**Background**

Painters who work outdoors carry a paint box, an easel and a palette, often on foot from a car park or station. We want one product for them: a wheeled sketch box easel. It is a paint box that is towed by hand and opens into an easel on its own legs. It is also used on a table at home and in classes.

**Goals**

- Hold a canvas up to 800 mm tall on 18 mm stretcher bars, weighing up to 3 kg, and thin panels too.
- Hold the canvas at any slope from 15 to 90 degrees.
- Carry 4 kg of paints, with brushes up to 320 mm long. The painter must reach them from in front of the canvas.
- Store a palette of at least 400 x 250 mm inside the shut box.
- Stand on uneven ground with the box level and the palette's resting place at least 750 mm up.
- Stand safely on a table with the same canvas and paints.
- Tow on hard paths, park upright, and carry from the shoulder over steps. With the case upright, the top of the grip must reach at least 800 mm above the ground.
- Set up and pack away without tools.

**Constraints**

- Folded size: at most 650 x 450 x 250 mm, over everything that sticks out.
- Empty mass: at most 7 kg.
- Volume: 4,000 a year.
- Works cost: at most 95 euros, packed.
- Environment: outdoor use in sun, dew and light showers, with grit and paint on every surface.
- Small fasteners that can be lost in use must be replaceable from any hardware shop.

## Design

**Where the painter stands**

The canvas can stand on the lid's inner or outer face. On the inner face, the painter reaches across a box about 500 mm long. On the outer face, the painter stands at the hinge end, close to the work, but the canvas then hides an open tray. So the paints go in a drawer that pulls out 300 mm under the canvas.

The box is 500 x 320 x 75 mm under a 27 mm lid. The drawer has a brush compartment 362 mm long. Fully out, it still has its rear 178 mm behind the canvas, so the paints lie in two loose trays of 233 x 195 x 27 mm. The front one lifts out, and the rear one is then drawn forward. The palette, 451 x 283 x 3 mm, lies on rebates in the drawer's sides.

**A canvas taller than the case**

A fixed 800 mm mast breaks the 650 mm limit. Instead, a 525 mm mast slides 428 mm along the lid, and the ledge slides too. At full reach the top clamp is 936 mm from the lid's hinge end and the ledge's seat 47 mm, which leaves 889 mm. The top lip stands 21 mm in front of the mast and overlaps the canvas by 4 mm.

**Any slope, for little money**

A notched stay gives steps, and lockable gas struts eat into the 95 euros. Each stay is therefore two beech bars, one sliding in the other's groove, clamped by an M5 bolt and thumb nut.

The worst slope is 15 degrees, where the stays push only 72 mm from the lid's pivot. With an 800 mm canvas of 30 N set as high as it goes, its middle at 0.5 m, and about 16 N of lid at 0.3 m, each stay carries 19.8 N m / 2 / 0.072 m = 138 N. A nut at 1 N m clamps with about 1,000 N, and wood on wood at 0.4 holds 400 N. The slot's end stops the lid at 105 degrees.

The same cost aim settles the other clamps: eleven hand nuts hold stays, ledge, mast and legs.

**Three legs in a shallow box**

Three feet always touch uneven ground. The palette rests 66 mm above the box's underside, so that underside must reach 684 mm. A side leg leaning 20 degrees forward and 12 outward then needs 768 mm, more than the whole case may measure. The legs must telescope: 507 mm, plus 370 mm of slide.

Loaded, the easel weighs 62 + 30 + 40 = 132 N. With the lid fully forward and the drawer out, its centre of mass lies within about 10 mm of the hinge end. The front feet stand 241 mm ahead of that end and the rear foot 1,013 mm behind it, so each front foot carries about 53 N. That turns the leg with 53 N x 0.293 m = 15.5 N m, too much to trust to a clamped pivot. The leg's heel therefore rocks into a seat about 6 mm deep in the 12 mm box side, which also sets the splay. A heel 30 mm long would bring a bearing stress of about 9 MPa, and beech yields at about that across the grain, as the leg takes it. The heel therefore runs 36 mm beyond the pivot, which leaves 2 mm to the hinge strap as it swings. Bearing stress is then estimated at 6 MPa, still to be tested.

The rear leg lies in a 29 mm layer under the drawer. It folds at a knee and slides 235 mm. With the canvas at 15 degrees its foot carries about 58 N, or 33 N m at the pivot. Friction on two 27 mm faces gives about 8 N m, so a clamp alone fails. A two-part brace makes a triangle with leg and box. It acts 167 mm from the pivot, carries about 200 N, and locks 2 degrees past centre.

**A handle beside the leg**

The grip must rise well past the end of the case. A single central tube would need the space of the rear leg, so two tubes run either side of it, with a 340 mm stroke.

Towing the case with its paints, 102 N, puts 102 x 233 / 858 = 28 N in the hand. Each 13 x 1 mm aluminium tube then bends with 14 N x 375 mm, about 50 MPa, where 6063-T6 yields at about 170 MPa. Knocks and fatigue come on top, and the towing test must cover them.

Clamp nuts on the tubes would take two hands. Instead, a button in the grip pushes two rods. Each rod has a neck that lets a 6.5 mm ball drop 1.75 mm out of a hole in the outer tube. Locked, the ball stands 1.5 mm into that hole.

The 50 mm wheels stand 8 mm beyond the end of the box. Two rubber bumpers on the lid stand out equally, so the case parks on four points.

**Beech first, tools where they pay**

A folded metal box would need separate fittings for every pivot and runner. Solid beech takes grooves, seats and screws directly, and at 4,000 a year routers and drilling jigs suffice. This asks for grain along each piece, round-ended slots, and about 0.5 mm of play where wood slides. Panels, floors and palette are 3 mm plywood.

Hinge straps, stay links, ledge brackets, leg bands and stop plates are blanked from DC01 steel, bent where needed, and brass-plated. Wheel brackets are 3 mm steel, zinc-coated. Canvas hooks are bent rod, axles are cold headed, and pivot bushes are turned brass.

Moulds are kept to pieces that need them: PP wheels and collars, and the ABS grip and button. These need even walls and draft. The paint trays are vacuum formed in PP, over a cheaper tool. Handle tubes are sawn from stock sizes, which saves a special extrusion die. The lock plugs are turned acetal.

**What is bought**

Latches, spring catches for the folded legs, drawer pull, shoulder strap, binding posts, balls, feet and all fasteners are bought. The clamps use cup square bolts, whose necks seat in the wood, so one hand does up the nut.

**Order of assembly**

1. Screw the rear leg's catch to the front rail. Glue the rear wall, channel rails, front rail, floors, wheel blocks and sides.
2. Fit wheels, the side legs' catches, latch levers and strap eyes.
3. Build the rear leg with its brace and block as one unit, glue it in from below, and screw it through the rear wall.
4. Slide in the finished handle and rivet its tubes to the floor.
5. Put the side legs' bolts in from inside and hang the legs. Then fit the drawer, its stop screws and the paint trays.
6. Screw on the hinge straps, hang the finished lid with its canvas holder, and fit the stays.
7. Add strap and palette.

**Against the brief**

The model still lacks the table feet and the sunk drawer pull that release needs.

- Folded size: met, 574 x 408 x 224 mm over hooks, wing nuts and wheels.
- Mass: 6.33 kg as modelled, but not yet met for release: the table feet, and a deeper box and drawer if the paints need them, must keep within the 0.66 kg left, and have still to be weighed.
- Canvas: met for size, 889 mm tall and 18 mm thick; the 3 kg is to be tested. Panels have their own seat and hooks.
- Slope: the range is met, 0 to 105 degrees. The stays hold by calculation, 138 N against 400 N each; they and the clamps of ledge and mast are to be tested.
- Paints and brushes: met for brush length, at 362 mm. Reach is met with the two trays: the front one comes out whole, and the rear one, whose edge then stands 55 mm out of the box, is drawn forward once the front one is lifted out. No paints go in the bay behind the brushes. Whether the trays hold 4 kg has to be tried: together they take 2.2 litres, which asks for 1.8 kg a litre, much for tubes with air between them. Unless the trial shows 4 kg, trays and drawer must be made deeper, for which the folded height leaves 26 mm. The drawer under 4 kg is to be tested.
- Palette: met, 451 x 283 mm.
- Palette height on legs: met, about 850 mm with the box level. At 750 mm, each foot can still reach about 100 mm down into a hollow.
- Table use: missed with the drawer out. With the lid fully forward, a 3 kg canvas and a full drawer right out, there is no reserve against tipping over the wheels. With the canvas upright, the estimated reserve is 27 mm, or 12 N on the open drawer's front. Before release, two feet must swing out ahead of the wheels; their reach has to be worked out for a hand leaning on the drawer, and they add mass and cost. They must also lift the wheels off the table, or the case can roll away from the brush.
- Grip height: met, 897 mm.
- Parking upright: met on flat ground, where the drawer's pull clears the floor by only 1 mm and its loose ring may touch it: the pull must be sunk into the drawer's front, with a ring that stays folded. Towing and the shoulder strap are to be tested.
- No tools: met. Replaceable fasteners: met, the hand nuts are standard M4, M5 and M6.
- Weather and grit: to be tested.
- Cost: not costed. Pieces, work, tools and packing have to be added up against the 95 euros before release. Hand nuts, stock tubes and few moulds serve it.

Some trade-offs remain:

- The handle balls engage only 1.5 mm, perhaps 1.1 mm after play. The pair is estimated to hold 640 N, which needs a test.
- The friction of the brace's washers is also unproven, though the catch and the past-centre stop hold the end positions.
- The side legs shorten further than the rear leg, so the box is level only with its underside above about 595 mm.
- Hinge screws and lid pivots stand 6 mm from end grain and depend on their pilot holes. At 15 degrees each lid pivot presses towards that end with about 130 N, so it must be tested for splitting, and set further in if it fails.

design.py (build123d, millimetres) builds the pieces and their assembly, and ends with product, the parts list, where each made piece names the folder of its shop programs. Its other words: bodies: what moves as one, the first standing still; joins: how the copies of a body hold; joints: a tree, each at 0 in the pose drawn; stops: copies that meet at the end of a range; loops: pins that close a linkage; followers: pushed along until they touch; springs: their two ends; order: each copy with the way it comes from, and how far; show: about six seconds of the product at work; along: threaded on before the wire is fixed; bends: pressed aside as the other moves; carries: the load of its use; yearly: how many are made in a year; spec: the ratings, loads, sizes and flows of such a product. Part 1 of 3:

FILE: design.py
"""Wheeled sketch box easel. Box sizes run along it from the hinge end (x), across (y) and up from its underside (z);
lid sizes run along it from the hinge end (x) and up from its rim (z)."""
from math import asin, atan2, cos, degrees, hypot, radians, sin, tan

from build123d import *


NEAR, FAR = SIDES = (-1, 1)
X, Y, Z = Vector(1, 0, 0), Vector(0, 1, 0), Vector(0, 0, 1)
PILOT = {2.2: 1.6, 2.5: 1.8, 3: 2.1, 3.5: 2.5}  # by screw size
PLY, PLAY, WASHER, PIVOT_PLAY = 3, 0.5, 0.8, 0.2
BOLT_HOLE, BOLT_SLOT = 5.3, 5.5  # for M5
HEAD_SEAT, HEAD_DEPTH = 14, 3.2  # sinks the head of an M5 cup square bolt
NECK_SEAT, NECK_DEPTH = (11, 5.2), 4.2  # keeps an M5 square neck from turning
POST_D, POST_HEAD, POST_HOLE, POST_SEAT, POST_SCREW = 5, (9, 1.5), 5.2, 9.5, 5  # M4 binding screws: the screw seats on the post's end

# Box
LENGTH, WIDTH, HEIGHT, WALL = 500, 320, 75, 12
HALF, INNER, REAR = WIDTH / 2, WIDTH / 2 - WALL, LENGTH - WALL
FINGER = HEIGHT / 6
RAIL_H, RAIL_T, HOUSING = 29, 8, 4  # front rail and channel rails
FLOOR_Z, FLOOR_TOP = 4, 4 + PLY
NUT_NOTCH = (23, 14)
RIM_NOTCH_X, RIM_NOTCH = 447, (12, 3, 4)
RUNNER_Z, RUNNER = 49, (460, 5, 10)  # waxed
DRAWER_PULL, DRAWER_STOP, STOP_GROOVE = 300, (462, 60), 6  # a screw in each drawer side runs in a groove of the box

# Drawer
DRAWER_L, DRAWER_W, DRAWER_H, DRAWER_Z = REAR, 2 * INNER - 3 * PLAY, 44.5, 30
DRAWER_SIDE, DRAWER_END, DRAWER_LAP, DRAWER_GROOVE = 10, 10, 5, 3.5
DRAWER_INNER = DRAWER_W / 2 - DRAWER_SIDE
BOTTOM_Z = 4
BOLT_RELIEF = 1.5  # each side's lower outer edge is rebated to pass over the head of the leg's bolt
DIVIDER_T, DIVIDER_H, DIVIDER_Y, DIVIDER_X, DIVIDER_SEAT = 6, 29, -65, 375, 3
TRAY, TRAY_R, TRAY_T, TRAY_DRAFT, TRAY_Y, TRAY_LIFT = (233, 195, 27), 8, 1.5, 3, 36, 1200  # two loose trays, which pass the heads of the stop screws and lift away past the raised mast
SHELF_X, SHELF_W, SHELF_Z = 25, 5, BOTTOM_Z + PLY + DIVIDER_H  # the palette lies in two rebates, level with the dividers, its end under the keeper
PULL_Z, PULL_DROP, PULL_OFF, PULL_RING, PULL_SCREW_Y = 33, 5, 3.5, (36, 20, 2.5), 11  # a drop ring, lower than the feet

# Lid
LID_OPEN, LID_MOST = 81.5, 105
LID_H, LID_LAP, LID_BEVEL = 24, 9, 2
LID_TOP = LID_H + PLY
PIVOT_X, PIVOT_Z = 6, 16
PLATE_T, PLATE_W, PLATE_HOLE, PLATE_SINK, SMALL_HOLE, CORNER_R = 2, 12, 3.6, 6, 2.5, 4
BUSH_D, BUSH_L, BUSH_FLANGE, BUSH_BORE, BUSH_SINK = 7, PLATE_T + 0.3, (10, 1), 3.7, 7  # screwed down tight; strap and link turn on it
PIVOT_HOLE = BUSH_D + PIVOT_PLAY
STRAP_SCREWS, JOGGLE_Z, JOGGLE, JOGGLE_R = (10, 36, 62), (70, 81), 1, 2  # the joggle clears the lid's thrust washer
BUMPER_Y, BUMPER, BUMPER_SEAT = 120, (12, 10), 2  # on end, the case stands on two bumpers and its wheels
KEEPER_X, KEEPER_W, KEEPER_T, KEEPER_DROP = 467, 64, 10, 4

# Stays
STAY_FOOT, STAY_HEAD = (141, 65), (460, -11)  # pivots on the box and on the lid
LINK_SCREWS, LINK_OFF = (8, 18), 2  # spacers keep the links clear of the box
LINK_PITCH, LINK_R = 16, 1.5  # two screws in a crossbar behind the stay keep the link from turning
LINK_HOLES = [*((s * LINK_PITCH / 2, LINK_SCREWS[0]) for s in SIDES), (0, LINK_SCREWS[1])]
INNER_OFF, STAY_POST, STAY_SUNK = 1, 20, 2.1
INNER_W, INNER_T, INNER_TAIL, STAY_BOLT, INNER_NOSE = 14, 11, 16, 251, 30
OUTER_L, OUTER_W, OUTER_T, OUTER_NOSE, OUTER_OFF = 350, 26, 18, 20, LINK_OFF + BUSH_L + WASHER
EASE = 1.5

# Canvas holder
LEDGE_X, LEDGE_RANGE = 56, (-12, 380)
LID_SLOT_Z = 14
SLIDER, SLIDER_SEAT = (62, 20, 23), 5
LEDGE_L, LEDGE_T, LEDGE_D, LEDGE_Z = 364, 20, 50, LID_TOP + 3.5
LEDGE_SEATS = ((12.5, 34.5, 7), (34.5, 45.5, 4))  # from, to, depth: canvases to 20 thick, panels
BRACKET_W, BRACKET_R, BRACKET_L, BRACKET_SCREWS = 18, 1.5, 40, (14, 32)
BRACKET_Y = HALF + PLAY
GUIDE_X, GUIDE_END, GUIDE_W, GUIDE_T, GUIDE_SCREW_X = 34, 563, 20, 16, 52.5
MAST_L, MAST_W, MAST_T, MAST_BOLT_X, MAST_RANGE = 525, 35, 17, LENGTH - WALL / 2, (-18, 410)
TONGUE, TONGUE_Z, MAST_RECESS = (4, 5), 8, (14, 5)
GUIDE_Y, MAST_PASSAGE = MAST_W / 2 + PLAY, LID_TOP + MAST_T + 1 - LEDGE_Z
GUIDE_SCREW_Y = GUIDE_Y + 11
TIE_L, TIE_T = 22, 10
CLAMP_X, CLAMP_L, CLAMP_T, CLAMP_D, CLAMP_SCREW = 526, 124, 26, 42, (19, 9)
CLAMP_SEATS = ((12, 25, 3), (25, CLAMP_D, 6), (25, 37, 10))  # from, to, depth
LIP_DROP, LIP_L, LIP_Z = 4, 36, (21, 25)  # holds a canvas's top against the mast
HOOK_D, HOOK_R, HOOK_RISE, HOOK_SHANK, HOOK_THREAD = 4, 6, 18, 30, 20  # the hooks' bends
LEDGE_HOOK, CLAMP_HOOK = (125, 38.5), 29

# Legs
LEG, LEG_PIVOT, LEG_L, HEEL, HEEL_R, HEEL_BEVEL = 27, (52, 22), 507, 36, 2, 24  # the heel swings just clear of the hinge strap
LEG_SWING, LEG_SPLAY, SEAT_FROM, SEAT_TO, SEAT_R = 110, 12, 6, 39, 3
LEG_HOLE, WASHER_SEAT, RIDGE_X = 6.5, (14, 19), 2
SEAT_DEPTH, BOLT_SHIFT = (SEAT_FROM + HEEL_BEVEL) * sin(radians(LEG_SPLAY)), LEG * tan(radians(LEG_SPLAY))
LOWER_W, LOWER_H, LOWER_X, LOWER_TIP, FOOT = 14, 16.5, 33, (40, 10.5), (10, 5)  # the lower leg's tapered tip and its foot
SLIDE_BOLT, LEG_TRAVEL, LEG_GROOVE = 74, 370, 17  # the clamp under the leg
BAND_T, BAND_W, BAND_DROP, BAND_SCREW, BAND_BACK = 1, 8, 13, 8, 31
STUD_X, STUD_Z, CENTRE_STUD_Z, STUD = 455, 13, 9, (7, 3.3, 9)  # each folded leg snaps into a catch; the stud's head and thread
GRIPPER, GRIPPER_TOP, GRIPPER_SEAT, GRIPPER_SCREW = (40, 21, 3.5), 15, 3.7, (14, 5)  # from the stud
CENTRE_PIVOT, BAR_T, KNEE, BAR_NOSE, KNEE_STOP = (450, 14), 9, 387, 50.5, 35.5  # centre leg
MIDDLE_L, MIDDLE_TRAVEL, BAND_RELIEF = 358, 235, (14, 3.5)
BRACE_ARM, BRACE_L, BRACE_T, BRACE_END, BRACE_NOSE, BRACE_RISE = 368, 328, 8, 10, 60, 1
UPPER_H, LOWER_BRACE_H, BRACE_POST, BRACE_SUNK = 18, 14, 12, 2.4  # the narrower half swings past centre before it meets the stop plate
BRACE_RING, RAIL_SUNK = (5.3, 10, 0.5), 2.7  # at the channel rail the brace turns free on a plain shim, with 0.6 of end play
STOP_PLATE, STOP_PITCH, STOP_EDGE, STOP_R, STOP_HOLE = (LEG + 2 * BAR_T, 14, 2.5), LEG + BAR_T, BRACE_T / 2, 2.5, 3.1
BLOCK_NOSE, BLOCK_BAR, BLOCK_SCREW_Y = 15, 15, 8.5
BAR_Y, CENTRE_STUD_Y = LEG / 2 + BAR_T, -(LEG + BAR_T) / 2
CHANNEL = BAR_Y + 2 * BRACE_T + 3 * WASHER

# Wheels
WHEEL_AT, WHEEL_Y, WHEEL_D, WHEEL_W, AXLE_D, AXLE_WASHER = (17, -38), 112, 50, 18, 10, 1.6
FORK_W, FORK_L, FORK_T, FORK_R, FORK_SCREWS, FORK_HOLE, AXLE_HOLE = 34, 31, 3, 3, (11, 22), 3.9, 8.2
WHEEL_BLOCK, WHEEL_PAD, WHEEL_BLOCK_Y = (30, 72, 20), (24, 36, FLOOR_Z), 108  # the leg's bolt goes in and out past the block

# Handle
TUBE_Y, TUBE_Z, OUTER_D, INNER_D, TUBE_WALL, TUBE_SEAT, TUBE_RIVET_X = 61, 16, 18, 13, 1, 6, 25
TUBE_HOLE, TUBE_RIVET_HOLE, STROKE, PUSH = OUTER_D + PLAY, 4.2, 340, 6
COLLAR_D, COLLAR_T, COLLAR_L = 22, 2.5, 14
PLUG_HEAD, PLUG_SHANK, PLUG_END, BALL_X, BALL_D, BALL_HOLE, LOCK_HOLE = 40, 15, 4, 24, 6.5, 6.7, 6.2
SLEEVE_L, SLEEVE_D, SLEEVE_WALL = 70, 15, 0.9  # the sleeve keeps the tubes overlapped when the handle is out
CRIMP = (2, 0.5)  # width and depth of the beads that are rolled into collar and plug
INNER_L = COLLAR_L + STROKE + SLEEVE_L
PLUG_X = LENGTH - INNER_L - PLUG_HEAD
ROD_D, NECK_D, NECK_L, SPRING_L, SPRING_D, SPRING_WIRE = 6, 2.5, 4.2, 16, 5.6, 0.5
BALL_DROP, WALL_HOLE = (ROD_D - NECK_D) / 2, ROD_D + 2 * BALL_D  # the locked balls stand out of the tubes and pass the rear wall's holes
GRIP_HALF, GRIP_X, GRIP_CROWN, GRIP_END_R, GRIP_H, GRIP_R, GRIP_WALL = 85, 22, 49, 10, 10.5, 8, 2
STEM_W, STEM_H, TUBE_END, PEG_X, GRIP_SCREW = 22, 9.5, 30, 14, (32, 76)  # pegs and screws in the grip
BUTTON, BUTTON_END, YOKE_X, YOKE = (40, 13), 53, TUBE_END + PUSH, (3, 134, 10)  # the yoke behind the button

# Latches, strap and palette
LATCH_Y, LATCH_Z, LOOP_L, LOOP_W, LOOP_D, LOOP_OPEN, KNUCKLE = 111, 6, 31, 20, 1.6, 165, 5
LATCH_SCREW, CATCH_SCREWS, CATCH_Z = (15, 5.5), (55.5, 67), (41, 71)
LEVER_Z, LEVER_L, LEVER_W, LEVER_OPEN, LATCH_DRAW = 61, 19, 12, 120, 0.3  # shut, the lever stretches the loop and lies 10 degrees past centre
EYE_Y, EYE_Z, EYE_X, EYE_PITCH = 140, 27, 12, 30
SNAP_L, SNAP_LEAN, WEBBING, HEM = 62, {NEAR: 27, FAR: 6}, (38, 2), 20
STRAP_RUN = [(482, -118, 80, 8), (406, -84, 77, 20), (343, -68, 80, 35), (293, -54, 83, 58), (268, -32, 77, 95),
             (281, 4, 69, 128), (342, 60, 68, 138), (405, 106, 73, 145), (462, 134, 81, 165)]  # x, y, z, twist
PALETTE_W, PALETTE_H, PALETTE_R = 283, 451, 10
PALETTE_TOP = [(PALETTE_W, 478, 34), (158, 380, 57), (115, PALETTE_H, 8), (0, PALETTE_H, PALETTE_R)]  # corners and their radii
THUMB_AT, THUMB = (183, 340), (22, 30)
PALETTE_AT, PALETTE_TURN, PALETTE_LEAN = (170, -4), 65, 15.9


def stay_span(angle):
    """From the stay's pivot on the box to its pivot on the lid, at that angle of the lid."""
    x, z, a = STAY_HEAD[0] - PIVOT_X, STAY_HEAD[1] - PIVOT_Z, radians(angle)
    return Vector(PIVOT_X + x * cos(a) - z * sin(a) - STAY_FOOT[0], 0, HEIGHT + PIVOT_Z + x * sin(a) + z * cos(a) - STAY_FOOT[1])


STAY_SHUT, STAY_NOW, STAY_MOST = (stay_span(a).length for a in (0, LID_OPEN, LID_MOST))
BRACE_FOOT = (CENTRE_PIVOT[0] - BRACE_ARM * cos(radians(BRACE_RISE)), CENTRE_PIVOT[1] + BRACE_ARM * sin(radians(BRACE_RISE)))
BRACE_FOLD = degrees(asin(BRACE_ARM * sin(radians(BRACE_RISE / 2)) / BRACE_L))
CENTRE_SWING = 2 * degrees(asin(BRACE_L / BRACE_ARM)) - BRACE_RISE
FORK_Y = WHEEL_Y - PLAY - AXLE_WASHER
FORK_HOLES = RAIL_HOLE, PAD_HOLE = [(WHEEL_AT[0] + s * FORK_SCREWS[0], FORK_Y - FORK_SCREWS[1]) for s in SIDES]


# Features

def block(x, y, z, mode=Mode.ADD):
    with Locations((min(x), min(y), min(z))):
        Box(*(abs(b - a) for a, b in (x, y, z)), align=Align.MIN, mode=mode)


def rebate(x, y, z):
    block(x, y, z, Mode.SUBTRACT)


def about(middle, size):
    return middle - size / 2, middle + size / 2


def slot(at, along, into, size, depth):
    """A round-ended slot of that overall length and width, sunk from its middle at."""
    with BuildSketch(Plane(at, along, into)) as outline:
        SlotOverall(*size)
    extrude(outline.sketch, depth, dir=into, mode=Mode.SUBTRACT)


def holes(points, into, d, depth, sink=0):
    up = (Align.CENTER, Align.CENTER, Align.MIN)
    with Locations(*[Plane(p, z_dir=into) for p in points]):
        Cylinder(d / 2, depth, align=up, mode=Mode.SUBTRACT)
        if sink:
            Cone(sink / 2, d / 2, (sink - d) / 2, align=up, mode=Mode.SUBTRACT)


def bolt_seat(at, into, width):
    """A trench across a batten of that width for a cup head, and a slot under it for the square neck."""
    with Locations(Plane(at, X, into)):
        Box(HEAD_SEAT, width, HEAD_DEPTH, align=(Align.CENTER, Align.CENTER, Align.MIN), mode=Mode.SUBTRACT)
    slot(Vector(at) + into * HEAD_DEPTH, X, into, NECK_SEAT, NECK_DEPTH)


def post_hole(at, into, t, sunk, d=POST_HOLE):
    holes([at], into, d, t)
    holes([at], into, POST_SEAT, sunk)


def gripper_screws(stud, into):
    return [Vector(stud) + Z.cross(into) * s * GRIPPER_SCREW[0] + Z * GRIPPER_SCREW[1] for s in SIDES]


def gripper_seat(stud, into):
    """A recess for a leg's catch, open downward for the stud."""
    with BuildSketch(Plane((stud[0], stud[1], 0), Z, into)) as outline:
        RectangleRounded(2 * (stud[2] + GRIPPER_TOP + PLAY), GRIPPER[0] + 2 * PLAY, 3)
    extrude(outline.sketch, GRIPPER_SEAT, dir=into, mode=Mode.SUBTRACT)
    holes([p + into * GRIPPER_SEAT for p in gripper_screws(stud, into)], into, PILOT[2.5], 6.7)


def bead(r, z):
    """The (radius, z) corners of a crimp that is sunk from that radius, with z rising."""
    w, depth = CRIMP
    return [(r, z - w / 2), (r - depth, z - w / 2 + depth), (r - depth, z + w / 2 - depth), (r, z + w / 2)]


def turned(*profile):
    """Revolves (radius, z) corners about z."""
    with BuildSketch(Plane.XZ) as section:
        Polygon(*profile, align=None)
    revolve(section.sketch, Axis.Z)


def wire(path, d):
    with BuildSketch(Plane(path @ 0, z_dir=path % 0)) as section:
        Circle(d / 2)
    sweep(section.sketch, path)


def ends(part, k):
    """The edges along y at the part's low (0) or high (-1) end in x."""
    return part.edges().filter_by(Axis.Y).group_by(Axis.X)[k]


# Box

def leg_seat(side):
    """The ramp of the seat that takes the heel of the unfolded leg, and splays it."""
    heel, out, a = (-X).rotate(Axis.Y, LEG_SWING), side * Y, radians(LEG_SPLAY)
    return Plane(Vector(LEG_PIVOT[0], 0, LEG_PIVOT[1]) - heel * SEAT_FROM, heel * cos(a) - out * sin(a), heel * sin(a) + out * cos(a))


def seat_floors(side):
    """The seat's ramp, and its level part under the heel's bevel; each runs a cutter's radius into the other."""
    ramp, crease = leg_seat(side), SEAT_FROM + HEEL_BEVEL
    level = Plane(ramp.origin + ramp.x_dir * crease, (-X).rotate(Axis.Y, LEG_SWING), side * Y)
    floors = []
    for plane, length in ((ramp, crease + SEAT_R + PLAY), (level, SEAT_TO - HEEL_BEVEL + PLAY)):
        with BuildSketch(plane, mode=Mode.PRIVATE) as floor:
            with Locations((-SEAT_R, 0)):
                RectangleRounded(length + SEAT_R, LEG + PLAY, SEAT_R, align=(Align.MIN, Align.CENTER))
        floors.append(floor.sketch.face())
    return floors


def make_box_side(side):
    groove = DRAWER_PULL + 3.5 + 2  # its front end stops the drawer's screw
    with BuildPart() as p:  # outer face at y = 0, inner face toward +y
        block((0, LENGTH), (0, WALL), (0, HEIGHT))
        for k in (0, 2, 4):
            rebate((REAR, LENGTH), (0, WALL), (k * FINGER, (k + 1) * FINGER))
        rebate((0, WALL), (0, WALL), (RAIL_H - FINGER, RAIL_H))
        slot((LENGTH / 2, WALL, FLOOR_Z + PLY / 2), X, -Y, (REAR - WALL + 2 * PLY, PLY), HOUSING)
        slot((RIM_NOTCH_X, WALL, HEIGHT), Z, -Y, (2 * RIM_NOTCH[2] + RIM_NOTCH[0] / 2, RIM_NOTCH[0]), RIM_NOTCH[1])
        slot((DRAWER_STOP[0] - DRAWER_PULL / 2 + 1, WALL, DRAWER_STOP[1]), X, -Y, (groove, STOP_GROOVE), STOP_GROOVE)
        gripper_seat((STUD_X, 0, STUD_Z), Y)
        for floor, way in zip(seat_floors(NEAR), (leg_seat(NEAR).z_dir, -Y)):
            extrude(floor, WALL, dir=way, mode=Mode.SUBTRACT)
        pivot = Vector(LEG_PIVOT[0], 0, LEG_PIVOT[1])
        holes([pivot], Y, 6.2, WALL)
        slot(pivot + Y * WALL, X, -Y, (13, 6.2), HOUSING)  # for the bolt's square neck
        holes([(PIVOT_X, 0, STRAP_SCREWS[0])], Y, 3.2, WALL)  # the lowest hinge screw runs on into the front rail
        holes([(PIVOT_X, 0, z) for z in STRAP_SCREWS[1:]], Y, PILOT[3], 8.5)
        post_hole((STAY_FOOT[0], WALL, STAY_FOOT[1]), -Y, WALL, STAY_SUNK, POST_D)
    return p.part if side == NEAR else mirror(p.part, Plane.XZ)


def rail_housings(x, into):
    for s in SIDES:
        slot((x, s * (CHANNEL + RAIL_T / 2), 0), Z, into, (2 * RAIL_H + RAIL_T, RAIL_T), HOUSING)


def make_rear_wall():
    with BuildPart() as p:
        block((0, WALL), (-HALF, HALF), (0, HEIGHT))
        for s in SIDES:
            for k in (1, 3, 5):
                rebate((0, WALL), (s * INNER, s * HALF), (k * FINGER, (k + 1) * FINGER))
            holes([(WALL, s * TUBE_Y, TUBE_Z)], -X, WALL_HOLE, WALL)
            holes([(WALL, s * BLOCK_SCREW_Y, CENTRE_PIVOT[1])], -X, 3.8, WALL, 7)
            holes([(WALL, s * LATCH_Y, z) for z in CATCH_SCREWS], -X, PILOT[3], 8.5)
            holes([(WALL, s * EYE_Y, z) for z in about(EYE_Z, EYE_PITCH)], -X, PILOT[3], 8.5)
        rebate((0, WALL), about(0, NUT_NOTCH[0]), (HEIGHT - NUT_NOTCH[1], HEIGHT))
        rail_housings(0, X)
        rebate((0, HOUSING), (-CHANNEL, CHANNEL), (0, CENTRE_PIVOT[1] + LEG / 2))  # houses the leg block
    return p.part


def make_front_rail():
    with BuildPart() as p:
        block((0, WALL), (-HALF, HALF), (0, RAIL_H))
        for s in SIDES:
            rebate((0, WALL), (s * INNER, s * HALF), (0, RAIL_H - FINGER))
            holes([(WALL, s * TUBE_Y, TUBE_Z)], -X, TUBE_HOLE, TUBE_SEAT)
            holes([(PIVOT_X, s * INNER, STRAP_SCREWS[0])], -s * Y, PILOT[3], 17)
            holes([(RAIL_HOLE[0], s * RAIL_HOLE[1], 0)], Z, PILOT[3.5], 23)
        rail_housings(WALL, -X)
        gripper_seat((WALL, CENTRE_STUD_Y, CENTRE_STUD_Z), -X)
    return p.part


def make_channel_rail(side):
    with BuildPart() as p:  # channel face at y = 0
        block((WALL - HOUSING, REAR + HOUSING), (0, side * RAIL_T), (0, RAIL_H))
        rebate((0, LENGTH), (side * (RAIL_T - HOUSING), side * RAIL_T), (FLOOR_Z, FLOOR_TOP))
        if side == FAR:
            post_hole((BRACE_FOOT[0], RAIL_T, BRACE_FOOT[1]), -Y, RAIL_T, RAIL_SUNK)
    return p.part


def make_floor():
    with BuildPart() as p:
        block((WALL, REAR), (CHANNEL + RAIL_T - HOUSING + PLAY, INNER + HOUSING - PLAY), about(0, PLY))
        holes([(*PAD_HOLE, PLY / 2)], -Z, 3.8, PLY)
        holes([(TUBE_RIVET_X, TUBE_Y, PLY / 2)], -Z, TUBE_RIVET_HOLE, PLY)
    return p.part


def make_batten(size):
    with BuildPart() as p:
        Box(*size)
    return p.part


def make_wheel_block():
    with BuildPart() as p:  # drilled for either side
        Box(*WHEEL_BLOCK)
        holes([(PAD_HOLE[0] - WALL - WHEEL_BLOCK[0] / 2, s * (WHEEL_BLOCK_Y - PAD_HOLE[1]), -WHEEL_BLOCK[2] / 2) for s in SIDES], Z, PILOT[3.5], 16)
    return p.part

def make_wheel_pad():
    with BuildPart() as p:  # packs the floor out to the front rail's underside
        block((WALL, WALL + WHEEL_PAD[0]), about(FORK_Y - FORK_L / 2, WHEEL_PAD[1]), about(0, WHEEL_PAD[2]))
        holes([(*PAD_HOLE, WHEEL_PAD[2] / 2)], -Z, 3.8, WHEEL_PAD[2])
    return p.part

# Drawer

def make_drawer_side(side):
    with BuildPart() as p:  # outer face at y = 0
        block((DRAWER_LAP, DRAWER_L - DRAWER_LAP), (0, DRAWER_SIDE), (0, DRAWER_H))
        rebate((0, DRAWER_L), (0, RUNNER[1]), about(RUNNER_Z - DRAWER_Z - PLAY / 2, RUNNER[2] + PLAY))
        rebate((0, DRAWER_L), (0, RUNNER[1]), (0, BOLT_RELIEF))
        rebate((0, DRAWER_L), (DRAWER_SIDE - DRAWER_GROOVE, DRAWER_SIDE), (BOTTOM_Z, BOTTOM_Z + PLY))
        with BuildSketch(Plane.XY.offset(SHELF_Z)):
            with Locations((SHELF_X, DRAWER_SIDE - SHELF_W)):
                RectangleRounded(DRAWER_L, DRAWER_SIDE, 3, align=Align.MIN)
        extrude(amount=DRAWER_H, mode=Mode.SUBTRACT)
        holes([(DRAWER_STOP[0], 0, DRAWER_STOP[1] - DRAWER_Z)], Y, PILOT[3.5], DRAWER_SIDE)
    return p.part if side == NEAR else mirror(p.part, Plane.XZ)


def make_drawer_end(front):
    way, half = (1, DRAWER_W / 2) if front else (-1, DRAWER_W / 2 - RUNNER[1])  # the back passes between the runners
    with BuildPart() as p:  # outer face at x = 0
        block((0, way * DRAWER_END), (-half, half), (0, DRAWER_H))
        for s in SIDES:
            rebate((way * DRAWER_LAP, way * DRAWER_END), (s * DRAWER_INNER, s * half), (0, DRAWER_H))
        rebate((way * (DRAWER_END - DRAWER_GROOVE), way * DRAWER_END), (-half, half), (BOTTOM_Z, BOTTOM_Z + PLY))
        slot((way * DRAWER_END, DIVIDER_Y, 0), Z, -way * X, (2 * (BOTTOM_Z + PLY + DIVIDER_H) + DIVIDER_T, DIVIDER_T), DIVIDER_SEAT)
        if front:
            holes([(0, s * PULL_SCREW_Y, PULL_Z) for s in SIDES], X, PILOT[2.5], 8.7)  # for the pull
        else:
            with BuildSketch(Plane.YZ):
                with Locations((0, DRAWER_H)):
                    RectangleRounded(NUT_NOTCH[0], 2 * NUT_NOTCH[1], 3)
            extrude(amount=-DRAWER_END, mode=Mode.SUBTRACT)
    return p.part


BOTTOM = (DRAWER_L - 2 * (DRAWER_END - DRAWER_GROOVE + PLAY), 2 * (DRAWER_INNER + DRAWER_GROOVE - PLAY), PLY)
LONG_DIVIDER = (DRAWER_L - 2 * (DRAWER_END - DIVIDER_SEAT), DIVIDER_T, DIVIDER_H)
SHORT_DIVIDER = (DIVIDER_T, DRAWER_INNER + DIVIDER_Y - DIVIDER_T / 2, DIVIDER_H)
TRAY_X = about(DRAWER_L / 2, TRAY[0] + 2 * PLAY)


def make_paint_tray():
    length, width, high = TRAY
    with BuildPart() as p:  # upside down, its rim at z = 0
        with BuildSketch():
            RectangleRounded(length, width, TRAY_R)
        extrude(amount=high, taper=TRAY_DRAFT)
        fillet(p.edges().group_by(Axis.Z)[-1], 2 + TRAY_T)
        with BuildSketch():
            RectangleRounded(length - 2 * TRAY_T, width - 2 * TRAY_T, TRAY_R - TRAY_T)
        extrude(amount=high - TRAY_T, taper=TRAY_DRAFT, mode=Mode.SUBTRACT)
        fillet(p.faces().filter_by(Axis.Z).sort_by(Axis.Z)[-2].edges(), 2)
    return p.part


# Lid

def make_lid_side(side):
    with BuildPart() as p:  # outer face at y = 0
        block((0, LENGTH), (0, WALL), (0, LID_H))
        for x in (0, REAR):
            rebate((x, x + WALL), (0, WALL), (0, LID_LAP))
        slot((LEDGE_X + sum(LEDGE_RANGE) / 2, 0, LID_SLOT_Z), X, Y, (LEDGE_RANGE[1] - LEDGE_RANGE[0] + 5, BOLT_SLOT), WALL)
        holes([(PIVOT_X, 0, PIVOT_Z)], Y, PILOT[3.5], WALL)
        holes([(STAY_HEAD[0] + x, 0, z) for x, z in LINK_HOLES], Y, PILOT[3], 10.2)
    return p.part if side == NEAR else mirror(p.part, Plane.XZ)


def make_lid_rail(head):
    with BuildPart() as p:
        block((0, WALL), (-HALF, HALF), (0, LID_H))
        if not head:  # the bevel clears the box as the lid swings
            with BuildSketch(Plane.XZ):
                Polygon((0, 0), (PIVOT_X, 0), (0, LID_BEVEL), align=None)
            extrude(amount=HALF, both=True, mode=Mode.SUBTRACT)
        for s in SIDES:
            rebate((0, WALL), (s * INNER, s * HALF), (LID_LAP, LID_H))
            if head:
                holes([(WALL, y, LATCH_SCREW[0]) for y in about(s * LATCH_Y, 2 * LATCH_SCREW[1])], -X, PILOT[2.5], 9)
            else:
                holes([(PIVOT_X, s * INNER, PIVOT_Z)], -s * Y, PILOT[3.5], 15)
                holes([(0, s * BUMPER_Y, PIVOT_Z)], X, BUMPER[0] + 0.2, BUMPER_SEAT)
        if head:
            holes([(MAST_BOLT_X - REAR, 0, LID_H)], -Z, BOLT_HOLE, LID_H)
    return p.part


def make_lid_panel():
    with BuildPart() as p:
        block((0, LENGTH), (-HALF, HALF), (0, PLY))
        holes([(MAST_BOLT_X, 0, PLY)], -Z, BOLT_HOLE, PLY)
    return p.part


def make_keeper():
    with BuildPart() as p:  # drops in ahead of the drawer's back when the lid is shut
        block((0, REAR - KEEPER_X), about(0, KEEPER_W), (-KEEPER_DROP, LID_H))
        rebate((KEEPER_T, REAR - KEEPER_X), about(0, KEEPER_W), (-KEEPER_DROP, LID_H - KEEPER_T))
    return p.part


def steel_strap(z0, z1, t=PLATE_T, mode=Mode.ADD):
    with BuildSketch(Plane.XZ) as outline:
        with Locations((0, (z0 + z1) / 2)):
            SlotOverall(z1 - z0 + PLATE_W, PLATE_W, rotation=90)
    extrude(outline.sketch, t, dir=-Y, mode=mode)


def make_hinge_strap():
    top = HEIGHT + PIVOT_Z
    with BuildPart() as p:
        with BuildSketch(Plane.YZ) as section:
            inner = [(0, 0), (0, JOGGLE_Z[0]), (-JOGGLE, JOGGLE_Z[1]), (-JOGGLE, top + PLATE_W)]
            Polygon(*inner, *[(y - PLATE_T, z) for y, z in inner[::-1]], align=None)
            fillet(section.vertices().sort_by(Axis.Y)[2:-2], JOGGLE_R)
        extrude(amount=PLATE_W, both=True)
        steel_strap(STRAP_SCREWS[0], top, PLATE_T + 2 * JOGGLE, Mode.INTERSECT)
        holes([(0, -PLATE_T, z) for z in STRAP_SCREWS], Y, PLATE_HOLE, PLATE_T, PLATE_SINK)
        holes([(0, -JOGGLE, top)], -Y, PIVOT_HOLE, PLATE_T)
    return p.part


def make_stay_link():
    with BuildPart() as p:
        steel_strap(STAY_HEAD[1], LINK_SCREWS[1])
        with BuildSketch(Plane.XZ):
            with Locations((0, LINK_SCREWS[0])):
                SlotOverall(LINK_PITCH + PLATE_W, PLATE_W)
        extrude(amount=PLATE_T, dir=-Y)
        fillet(p.edges().filter_by(Axis.Y).sort_by_distance((0, 0, LINK_SCREWS[0]))[:4], LINK_R)
        holes([(x, -PLATE_T, z) for x, z in LINK_HOLES], Y, PLATE_HOLE, PLATE_T, PLATE_SINK)
        holes([(0, 0, STAY_HEAD[1])], -Y, PIVOT_HOLE, PLATE_T)
    return p.part


def make_bush():
    d, t = BUSH_FLANGE
    with BuildPart() as p:  # the flange's outer face at z = 0
        turned((0, 0), (d / 2, 0), (d / 2, -t), (BUSH_D / 2, -t), (BUSH_D / 2, -t - BUSH_L), (0, -t - BUSH_L))
        holes([(0, 0, 0)], -Z, BUSH_BORE, t + BUSH_L, BUSH_SINK)
    return p.part


def make_inner_stay():
    with BuildPart() as p:  # from its pivot; the face toward the box at z = 0
        block((-INNER_TAIL, STAY_BOLT + INNER_NOSE), about(0, INNER_W), (0, INNER_T))
        fillet(p.edges().filter_by(Axis.Z), INNER_W / 2 - 0.5)
        post_hole((0, 0, INNER_T), -Z, INNER_T, STAY_SUNK)
        holes([(STAY_BOLT, 0, 0)], Z, BOLT_HOLE, INNER_T)
        bolt_seat((STAY_BOLT, 0, 0), Z, INNER_W)
    return p.part


STAY_GROOVE = INNER_OFF + INNER_T - OUTER_OFF


def make_outer_stay():
    top, low = STAY_BOLT - STAY_SHUT + 8, STAY_BOLT - STAY_MOST
    with BuildPart() as p:  # from its pivot; the face toward the lid at z = 0
        block((OUTER_NOSE - OUTER_L, OUTER_NOSE), about(0, OUTER_W), (0, OUTER_T))
        fillet(p.edges().filter_by(Axis.X), EASE)
        slot((-OUTER_NOSE - OUTER_L, 0, 0), X, Z, (2 * OUTER_L, INNER_W + PLAY), STAY_GROOVE)
        slot(((top + low) / 2, 0, 0), X, Z, (top - low + 5, BOLT_SLOT), OUTER_T)
        holes([(0, 0, 0)], Z, PILOT[3.5], 16.2)
    return p.part


# Canvas holder

def make_ledge():
    front = LID_TOP + GUIDE_T - LEDGE_Z
    with BuildPart() as p:  # its back at z = 0, the canvas on +x
        block(about(0, LEDGE_T), about(0, LEDGE_L), (0, LEDGE_D))
        for a, b, depth in LEDGE_SEATS:
            rebate((LEDGE_T / 2 - depth, LEDGE_T), about(0, LEDGE_L), (a, b))
        rebate(about(0, LEDGE_T), about(0, 2 * (GUIDE_Y + GUIDE_W)), (0, front))
        rebate(about(0, LEDGE_T), about(0, 2 * GUIDE_Y), (0, MAST_PASSAGE))
        for s in SIDES:
            holes([(GUIDE_SCREW_X - LEDGE_X, s * GUIDE_SCREW_Y, front)], Z, PILOT[3], 15)
            holes([(0, s * (BRACKET_Y - y), 0) for y in BRACKET_SCREWS], Z, PILOT[3], 11)
            holes([(-LEDGE_T / 2, s * LEDGE_HOOK[0], LEDGE_HOOK[1])], X, HOOK_D + 0.3, LEDGE_T)
    return p.part


def make_ledge_bracket():
    drop = LEDGE_Z - LID_SLOT_Z
    with BuildPart() as p:  # the face toward the lid's side at y = 0, the ledge's back at z = 0
        block(about(0, BRACKET_W), (-PLATE_T, BRACKET_L), (-drop - BRACKET_W / 2, 0))
        rebate(about(0, BRACKET_W), (0, BRACKET_L), (-drop - BRACKET_W / 2, -PLATE_T))
        fillet(p.edges().filter_by(Axis.X).sort_by_distance((0, 0, -PLATE_T))[0], BRACKET_R)
        fillet(p.edges().filter_by(Axis.X).sort_by_distance((0, -PLATE_T, 0))[0], BRACKET_R + PLATE_T)
        fillet(p.edges().filter_by(Axis.Y).group_by(Axis.Z)[0] + p.edges().filter_by(Axis.Z).group_by(Axis.Y)[-1], CORNER_R)
        holes([(0, 0, -drop)], -Y, BOLT_HOLE, PLATE_T)
        holes([(0, y, -PLATE_T) for y in BRACKET_SCREWS], Z, PLATE_HOLE, PLATE_T, PLATE_SINK)
    return p.part


def make_slide_block():
    with BuildPart() as p:
        block(about(0, SLIDER[0]), (0, SLIDER[1]), about(LID_H / 2, SLIDER[2]))
        holes([(0, 0, LID_SLOT_Z)], Y, BOLT_HOLE, SLIDER[1])
        holes([(0, SLIDER[1], LID_SLOT_Z)], -Y, HEAD_SEAT, SLIDER_SEAT)
        slot((0, SLIDER[1] - SLIDER_SEAT, LID_SLOT_Z), X, -Y, NECK_SEAT, NECK_DEPTH)
    return p.part


def make_guide(side):
    y = GUIDE_SCREW_Y - GUIDE_Y
    with BuildPart() as p:  # the face toward the mast at y = 0
        block((GUIDE_X, GUIDE_END), (0, GUIDE_W), (0, GUIDE_T))
        rebate((GUIDE_X, GUIDE_END), (0, TONGUE[0] + PLAY), about(TONGUE_Z, TONGUE[1] + 2 * PLAY))
        holes([(GUIDE_SCREW_X, y, 0)], Z, 3.3, GUIDE_T, 6)
        holes([(GUIDE_END - TIE_L / 2, y, 0)], Z, PILOT[3], 11)
    return p.part if side == FAR else mirror(p.part, Plane.XZ)


def make_tie():
    with BuildPart() as p:
        block(about(0, TIE_L), about(0, 2 * (GUIDE_Y + GUIDE_W)), (-TIE_T, 0))
        fillet(p.edges().filter_by(Axis.Y), EASE)
        holes([(0, s * GUIDE_SCREW_Y, -TIE_T) for s in SIDES], Z, 3.3, TIE_T, 6)
    return p.part


def make_mast():
    x, middle, travel = (GUIDE_END - MAST_L, GUIDE_END), MAST_BOLT_X - sum(MAST_RANGE) / 2, MAST_RANGE[1] - MAST_RANGE[0]
    with BuildPart() as p:
        block(x, about(0, MAST_W), (0, MAST_T))
        block(x, about(0, MAST_W + 2 * TONGUE[0]), about(TONGUE_Z, TONGUE[1]))
        slot((middle, 0, MAST_T), X, -Z, (travel + 13, MAST_RECESS[0]), MAST_RECESS[1])  # its ends stop the bolt's head
        slot((middle, 0, MAST_T), X, -Z, (travel + 9, BOLT_SLOT), MAST_T)
        holes([(CLAMP_X + CLAMP_SCREW[0], s * CLAMP_SCREW[1], 0) for s in SIDES], Z, 3.8, MAST_T, 7)
    return p.part


def make_top_clamp():
    with BuildPart() as p:  # its back at z = 0, the canvas on -x
        block((0, CLAMP_T), about(0, CLAMP_L), (0, CLAMP_D))
        for a, b, depth in CLAMP_SEATS:
            rebate((0, depth), about(0, CLAMP_L), (a, b))
        block((-LIP_DROP, CLAMP_SEATS[0][2]), about(0, LIP_L), LIP_Z)
        holes([(CLAMP_SCREW[0], s * CLAMP_SCREW[1], 0) for s in SIDES], Z, PILOT[3.5], 19)
        holes([(CLAMP_T, 0, CLAMP_HOOK)], -X, HOOK_D + 0.3, CLAMP_T)
    return p.part


def make_hook():
    with BuildPart() as p:  # its tip bears at z = 0
        with BuildLine(Plane.XZ) as path:
            Line((0, -HOOK_SHANK), (0, HOOK_RISE))
            CenterArc((HOOK_R, HOOK_RISE), HOOK_R, 180, -180)
            Line((2 * HOOK_R, HOOK_RISE), (2 * HOOK_R, 0))
        wire(path.wire(), HOOK_D)
    return p.part


# Legs

def leg_channel(length, travel):
    """The groove for a lower leg, the slot for its bolt and the pilot holes for the band."""
    slot((LOWER_X - 2 + length, 0, LEG / 2), X, -Z, (2 * length, LOWER_W + PLAY), LEG_GROOVE)
    slot((SLIDE_BOLT + travel / 2, 0, LEG / 2), X, -Z, (travel + 5, BOLT_SLOT), LEG)
    for s in SIDES:
        holes([(length - BAND_BACK, s * LEG / 2, LEG / 2 + BAND_T - BAND_SCREW)], -s * Y, PILOT[2.2], (LEG - LOWER_W) / 2)


def washer_seat(side):
    """A facet on the leg's outer face that lies square to the bolt when the leg is splayed."""
    out, a = side * Y, radians(LEG_SPLAY)
    return Plane(X * RIDGE_X + out * LEG / 2, X * cos(a) - out * sin(a), X * sin(a) + out * cos(a))


def make_upper_leg(side):
    with BuildPart() as p:  # from its pivot; the box on +y
        block((-HEEL, LEG_L), about(0, LEG), about(0, LEG))
        fillet(p.edges().filter_by(Axis.X), EASE)
        with BuildSketch(Plane.XZ):
            RectangleRounded(2 * HEEL, LEG, HEEL_R)
            Rectangle(LEG_L, LEG, align=(Align.MIN, Align.CENTER))
        extrude(amount=LEG, both=True, mode=Mode.INTERSECT)
        with BuildSketch():  # the bevel lies on the seat's floor
            Polygon((-HEEL_BEVEL, LEG / 2), (-HEEL, LEG / 2), (-HEEL, LEG / 2 - (HEEL - HEEL_BEVEL) * tan(radians(LEG_SPLAY))), align=None)
        extrude(amount=LEG, both=True, mode=Mode.SUBTRACT)
        leg_channel(LEG_L, LEG_TRAVEL)
        tilted = washer_seat(NEAR).z_dir  # the hole fans out, so that the bolt bears along its whole length when the leg is splayed
        for into in (-Y, tilted):
            holes([Y * LEG / 2 - into], into, LEG_HOLE, 2 * LEG)
        with BuildSketch():
            Polygon((0, LEG / 2), (0, -LEG / 2), (BOLT_SHIFT, -LEG / 2), align=None)
        extrude(amount=LEG_HOLE / 2, both=True, mode=Mode.SUBTRACT)
        with BuildSketch(washer_seat(NEAR)):
            RectangleRounded(2 * WASHER_SEAT[0], WASHER_SEAT[1], 8)
        extrude(amount=LEG / 2, mode=Mode.SUBTRACT)
        holes([(STUD_X - LEG_PIVOT[0], LEG / 2, STUD_Z - LEG_PIVOT[1])], -Y, PILOT[3], STUD[2] + PLAY)
    return p.part if side == NEAR else mirror(p.part, Plane.XZ)


def make_middle_leg():
    with BuildPart() as p:  # from the knee
        with BuildSketch(Plane.XZ):
            Circle(LEG / 2)
            Rectangle(MIDDLE_L, LEG, align=(Align.MIN, Align.CENTER))
        extrude(amount=LEG / 2, both=True)
        leg_channel(MIDDLE_L, MIDDLE_TRAVEL)
        holes([(0, LEG / 2, 0)], -Y, BOLT_HOLE, LEG)
    return p.part


def make_lower_leg(length):
    end, (taper, tip) = length - FOOT[1], LOWER_TIP
    with BuildPart() as p:  # from the upper leg's pivot; the groove's floor at z = 0
        with BuildSketch():
            with Locations((LOWER_X + LOWER_W / 2, 0)):
                Circle(LOWER_W / 2)
            half = [(LOWER_X + LOWER_W / 2, LOWER_W / 2), (end - taper, LOWER_W / 2), (end, tip / 2)]
            Polygon(*[(x, -y) for x, y in half], *half[::-1], align=None)
        extrude(amount=LOWER_H)
        holes([(SLIDE_BOLT, 0, LOWER_H)], -Z, BOLT_HOLE, LOWER_H)
        bolt_seat((SLIDE_BOLT, 0, LOWER_H), -Z, LOWER_W)
    return p.part


def make_band():
    with BuildPart() as p:  # the leg's top at z = 0
        block(about(0, BAND_W), about(0, LEG + 2 * BAND_T), (BAND_T - BAND_DROP, BAND_T + PLAY))
        rebate(about(0, BAND_W), about(0, LEG), (BAND_T - BAND_DROP, PLAY))
        fillet(p.edges().filter_by(Axis.X).group_by(Axis.Z)[1], PLAY)
        fillet(p.edges().filter_by(Axis.X).group_by(Axis.Z)[-1], PLAY + BAND_T)
        fillet(p.edges().filter_by(Axis.Y).group_by(Axis.Z)[0], BAND_T)
        holes([(0, -LEG, BAND_T - BAND_SCREW)], Y, SMALL_HOLE, 2 * LEG)
    return p.part

def make_centre_bar(side):
    with BuildPart() as p:  # from its pivot; inner face at y = 0
        with BuildSketch(Plane.XZ):
            Circle(LEG / 2)
            Rectangle(KNEE + BAR_NOSE, LEG, align=(Align.MAX, Align.CENTER))
        extrude(amount=BAR_T, dir=side * Y)
        holes([(x, 0, 0) for x in (0, -KNEE)], side * Y, BOLT_HOLE, BAR_T)
        rebate(about(MIDDLE_L - BAND_BACK - KNEE, BAND_RELIEF[0]), (0, side * BAND_RELIEF[1]), about(0, LEG))  # clears the band
        holes([(-KNEE - KNEE_STOP, side * BAR_T / 2, -LEG / 2)], Z, PILOT[3], 17.5)
        if side == NEAR:
            holes([(-KNEE - BAR_NOSE, -BAR_T / 2, CENTRE_STUD_Z - CENTRE_PIVOT[1])], X, PILOT[3], STUD[2] + PLAY)
        else:
            post_hole((-BRACE_ARM, 0, 0), Y, BAR_T, BRACE_SUNK + BAR_T - BRACE_T)
            for x in (0, -KNEE):
                slot((x, BAR_T, 0), X, -Y, NECK_SEAT, NECK_DEPTH)
    return p.part


BLOCK_BACK = REAR + HOUSING - CENTRE_PIVOT[0]


def make_leg_block():  # glued into the rear wall and between the channel rails
    with BuildPart() as p:  # from the centre leg's pivot
        block((-BLOCK_NOSE, BLOCK_BACK), about(0, LEG), about(0, LEG))
        block((BLOCK_BACK - BLOCK_BAR, BLOCK_BACK), (-CHANNEL, CHANNEL), about(0, LEG))
        holes([(0, LEG / 2, 0)], -Y, BOLT_HOLE, LEG)
        holes([(BLOCK_BACK, s * BLOCK_SCREW_Y, 0) for s in SIDES], -X, PILOT[3.5], 28)
    return p.part


BRACE_STOP_X = BRACE_L + BRACE_NOSE / 2

def make_brace(upper):
    way, nose, high = (1, BRACE_NOSE, UPPER_H) if upper else (-1, BRACE_END, LOWER_BRACE_H)
    with BuildPart() as p:  # from its pivot; the face toward the other half at y = 0
        block((-BRACE_END, BRACE_L + nose), (0, way * BRACE_T), about(0, high))
        fillet(ends(p, 0) if upper else ends(p, 0) + ends(p, -1), high / 2 - 0.5)
        post_hole((BRACE_L, way * BRACE_T, 0), -way * Y, BRACE_T, BRACE_SUNK)
        post_hole((0, 0, 0), way * Y, BRACE_T, BRACE_SUNK)
        if upper:
            holes([(x, BRACE_T / 2, high / 2) for x in about(BRACE_STOP_X, STOP_PITCH)], -Z, PILOT[2.2], 11)
    return p.part


def make_stop_plate():
    with BuildPart() as p:  # from between its holes
        with BuildSketch():
            with Locations((0, STOP_EDGE - STOP_PLATE[1] / 2)):
                RectangleRounded(*STOP_PLATE[:2], STOP_R)
        extrude(amount=STOP_PLATE[2])
        holes([(x, 0, 0) for x in about(0, STOP_PITCH)], Z, STOP_HOLE, STOP_PLATE[2])
    return p.part


# Wheels

FORK_DROP, FORK_NOSE, FORK_END_R = -WHEEL_AT[1], 12, 16


def make_wheel_bracket():
    with BuildPart() as p:  # the box's underside at z = 0, the wheel on -y
        block(about(0, FORK_W), (0, FORK_L), (-FORK_DROP - FORK_NOSE, 0))
        rebate(about(0, FORK_W), (FORK_T, FORK_L), (-FORK_DROP - FORK_NOSE, -FORK_T))
        fillet(p.edges().filter_by(Axis.X).sort_by_distance((0, FORK_T, -FORK_T))[0], FORK_R)
        fillet(p.edges().filter_by(Axis.X).sort_by_distance((0, 0, 0))[0], FORK_R + FORK_T)
        fillet(p.edges().filter_by(Axis.Y).group_by(Axis.Z)[0], FORK_END_R)
        fillet(p.edges().filter_by(Axis.Z).group_by(Axis.Y)[-1], CORNER_R)
        holes([(0, 0, -FORK_DROP)], Y, AXLE_HOLE, FORK_T)
        holes([(s * FORK_SCREWS[0], FORK_SCREWS[1], 0) for s in SIDES], -Z, FORK_HOLE, FORK_T)
    return p.part


def make_wheel(cored=True):
    r, hub, wall = WHEEL_D / 2, AXLE_D / 2 + 3.2, 3
    with BuildPart() as p:  # open toward z = 0
        with BuildSketch(Plane.XZ) as section:
            Polygon((0, 0), (r, 0), (r - 0.3, WHEEL_W), (12, WHEEL_W), (10, WHEEL_W - 2.5), (hub, WHEEL_W - 2.5), (hub - 0.2, WHEEL_W), (0, WHEEL_W), align=None)
            fillet(section.vertices().group_by(Axis.Y)[-1].sort_by(Axis.X)[-1], 6)
            if cored:  # hollow on the inner side
                with BuildSketch(Plane.XZ, mode=Mode.PRIVATE) as room:
                    Polygon((hub, 0), (r - wall, 0), (r - wall - 0.3, WHEEL_W - wall), (13.5, WHEEL_W - wall), (11.5, WHEEL_W - wall - 2.5), (hub + 0.3, WHEEL_W - wall - 2.5), align=None)
                    corners = room.vertices().filter_by(lambda v: v.Y > 0).sort_by(Axis.X)
                    fillet(corners[-1], 6 - wall)
                    fillet(corners[:-1], wall / 3)
                add(room.sketch_local, mode=Mode.SUBTRACT)
                Polygon((0, 0), (AXLE_D / 2 + 0.3, 0), (AXLE_D / 2 + 0.12, WHEEL_W), (0, WHEEL_W), align=None, mode=Mode.SUBTRACT)
        revolve(axis=Axis.Z)
    return p.part


AXLE_L, AXLE_M, AXLE_THREAD, AXLE_HEAD, AXLE_R, AXLE_SOCKET = WHEEL_W + 2 * PLAY, (8, 1.25), 16, (13, 4), 2.5, (5, 3.5)


def make_axle():
    r, top = AXLE_M[0] / 2, AXLE_L + AXLE_HEAD[1]
    with BuildPart() as p:  # its shoulder at z = 0
        turned((0, -AXLE_THREAD), (r, -AXLE_THREAD), (r, 0), (AXLE_D / 2, 0), (AXLE_D / 2, AXLE_L), (AXLE_HEAD[0] / 2, AXLE_L), (AXLE_HEAD[0] / 2, top), (0, top))
        fillet(p.edges().group_by(Axis.Z)[-1], AXLE_R)
        with BuildSketch(Plane.XY.offset(top)):  # a hexagon key holds it while the nut is done up
            RegularPolygon(AXLE_SOCKET[0] / 2, 6, major_radius=False)
        extrude(amount=-AXLE_SOCKET[1], mode=Mode.SUBTRACT)
    return p.part


# Handle

def tube(d, start, end, crimp):
    """A tube along x; with crimp, a bead is rolled into it there."""
    walls = [[(r, start), *(bead(r, crimp) if crimp else []), (r, end)] for r in (d / 2, d / 2 - TUBE_WALL)]
    with BuildSketch() as section:
        Polygon(*[(x, r) for r, x in walls[0] + walls[1][::-1]], align=None)
    revolve(section.sketch, Axis.X)


def make_outer_tube(crimped=True):
    with BuildPart() as p:
        tube(OUTER_D, WALL - TUBE_SEAT, LENGTH, crimped and LENGTH - COLLAR_L / 2)
        holes([(PLUG_X + BALL_X + x, 0, OUTER_D / 2) for x in (0, STROKE)], -Z, LOCK_HOLE, 3)
        holes([(TUBE_RIVET_X, 0, -OUTER_D / 2)], Z, TUBE_RIVET_HOLE, 3)
    return p.part


def make_inner_tube(crimped=True):
    with BuildPart() as p:  # from the rear wall's face
        tube(INNER_D, -INNER_L, TUBE_END, crimped and PLUG_SHANK / 2 - INNER_L)
        holes([(PEG_X, 0, INNER_D / 2)], -Z, 4.2, INNER_D)
    return p.part


def make_stop_sleeve():
    return make_ring(SLEEVE_D - 2 * SLEEVE_WALL, SLEEVE_D, SLEEVE_L)


def make_collar():
    bore, seat = INNER_D / 2 + 0.15, OUTER_D / 2 - TUBE_WALL + 0.02
    with BuildPart() as p:
        turned((bore, -COLLAR_L), (seat - 0.13, -COLLAR_L), *bead(seat - 0.06, -COLLAR_L / 2), (seat, 0), (COLLAR_D / 2, 0), (COLLAR_D / 2 - 0.1, COLLAR_T), (bore + 0.2, COLLAR_T))
    return p.part


PLUG_D, PLUG_BORE, SHANK_D = OUTER_D - 2 * TUBE_WALL - 0.5, ROD_D + 0.3, INNER_D - 2 * TUBE_WALL


def make_plug():
    with BuildPart() as p:
        turned((0, 0), (PLUG_D / 2, 0), (PLUG_D / 2, PLUG_HEAD), (SHANK_D / 2, PLUG_HEAD), (SHANK_D / 2, PLUG_HEAD + PLUG_SHANK),
               (PLUG_BORE / 2, PLUG_HEAD + PLUG_SHANK), (PLUG_BORE / 2, PLUG_END), (0, PLUG_END))
        with BuildSketch(Plane.XZ):  # the tube is crimped into this groove
            with Locations((SHANK_D / 2, PLUG_HEAD + PLUG_SHANK / 2)):
                Rectangle(2 * CRIMP[1], CRIMP[0])
        revolve(axis=Axis.Z, mode=Mode.SUBTRACT)
        holes([(-PLUG_D / 2, 0, BALL_X)], X, BALL_HOLE, PLUG_D / 2)
    return p.part


SOCKET_H, SOCKET_R, SOCKET_CORE, SOCKET_LEAD = 11, (4.5, 4.7), (2.8, 2.65), (0.4, 1)  # the button's sockets run inside the tubes
ROD_X, SOCKET_L, ROD_SEAT = PLUG_X + PLUG_END + SPRING_L, SOCKET_H + YOKE[0], ROD_D - 0.03
ROD_L = LENGTH + YOKE_X + YOKE[0] - ROD_X
NECK_X, RAMP = PLUG_X + BALL_X + PUSH - ROD_X, BALL_DROP / tan(radians(50))


def make_push_rod():
    a, b = about(NECK_X, NECK_L)
    with BuildPart() as p:  # pushed in, its neck lets the ball drop; the ramps are greased, and too steep to wedge it
        turned((0, 0), (ROD_D / 2, 0), (ROD_D / 2, a - RAMP), (NECK_D / 2, a), (NECK_D / 2, b), (ROD_D / 2, b + RAMP), (ROD_D / 2, ROD_L), (0, ROD_L))
    return p.part


def grip_body(wall):
    """Half of the grip above z = 0, from the rear wall's face; with a wall, the room inside it."""
    y, r = GRIP_HALF - GRIP_END_R, GRIP_END_R - wall
    rise = GRIP_CROWN - GRIP_X - 2 * GRIP_END_R
    crown = (y * y + rise * rise) / (2 * rise)
    with BuildPart() as p:
        with BuildSketch():
            with BuildLine():
                tips = [Vector(GRIP_X + GRIP_END_R, s * y) + Vector(crown - rise, s * y) * (r / crown) for s in SIDES]
                ThreePointArc(tips[0], (GRIP_CROWN - wall, 0), tips[1])
                Line((GRIP_X + wall, -y), (GRIP_X + wall, y))
                for s, tip in zip(SIDES, tips):
                    ThreePointArc((GRIP_X + wall, s * y), (GRIP_X + GRIP_END_R, s * (y + r)), tip)
            make_face()
        extrude(amount=GRIP_H - wall, taper=1.5)
        fillet(p.edges().group_by(Axis.Z)[-1], GRIP_R - wall)
        with BuildPart(mode=Mode.PRIVATE) as stem:
            with BuildSketch():
                with Locations((COLLAR_T + wall, TUBE_Y)):
                    Rectangle(TUBE_END - wall, STEM_W - 2 * wall, align=(Align.MIN, Align.CENTER))
            extrude(amount=STEM_H - wall, taper=1.5)
            fillet(stem.edges().filter_by(Axis.X).group_by(Axis.Z)[-1], GRIP_R - 1 - wall)
        add([stem.part, mirror(stem.part, Plane.XZ, mode=Mode.PRIVATE)])
    return p.part


def grip_screw_wells():
    with BuildPart() as p:
        with Locations(*[(GRIP_SCREW[0], s * GRIP_SCREW[1], 3) for s in SIDES]):
            Cone(2.9, 3.1, GRIP_H, align=(Align.CENTER, Align.CENTER, Align.MIN))
    return p.part
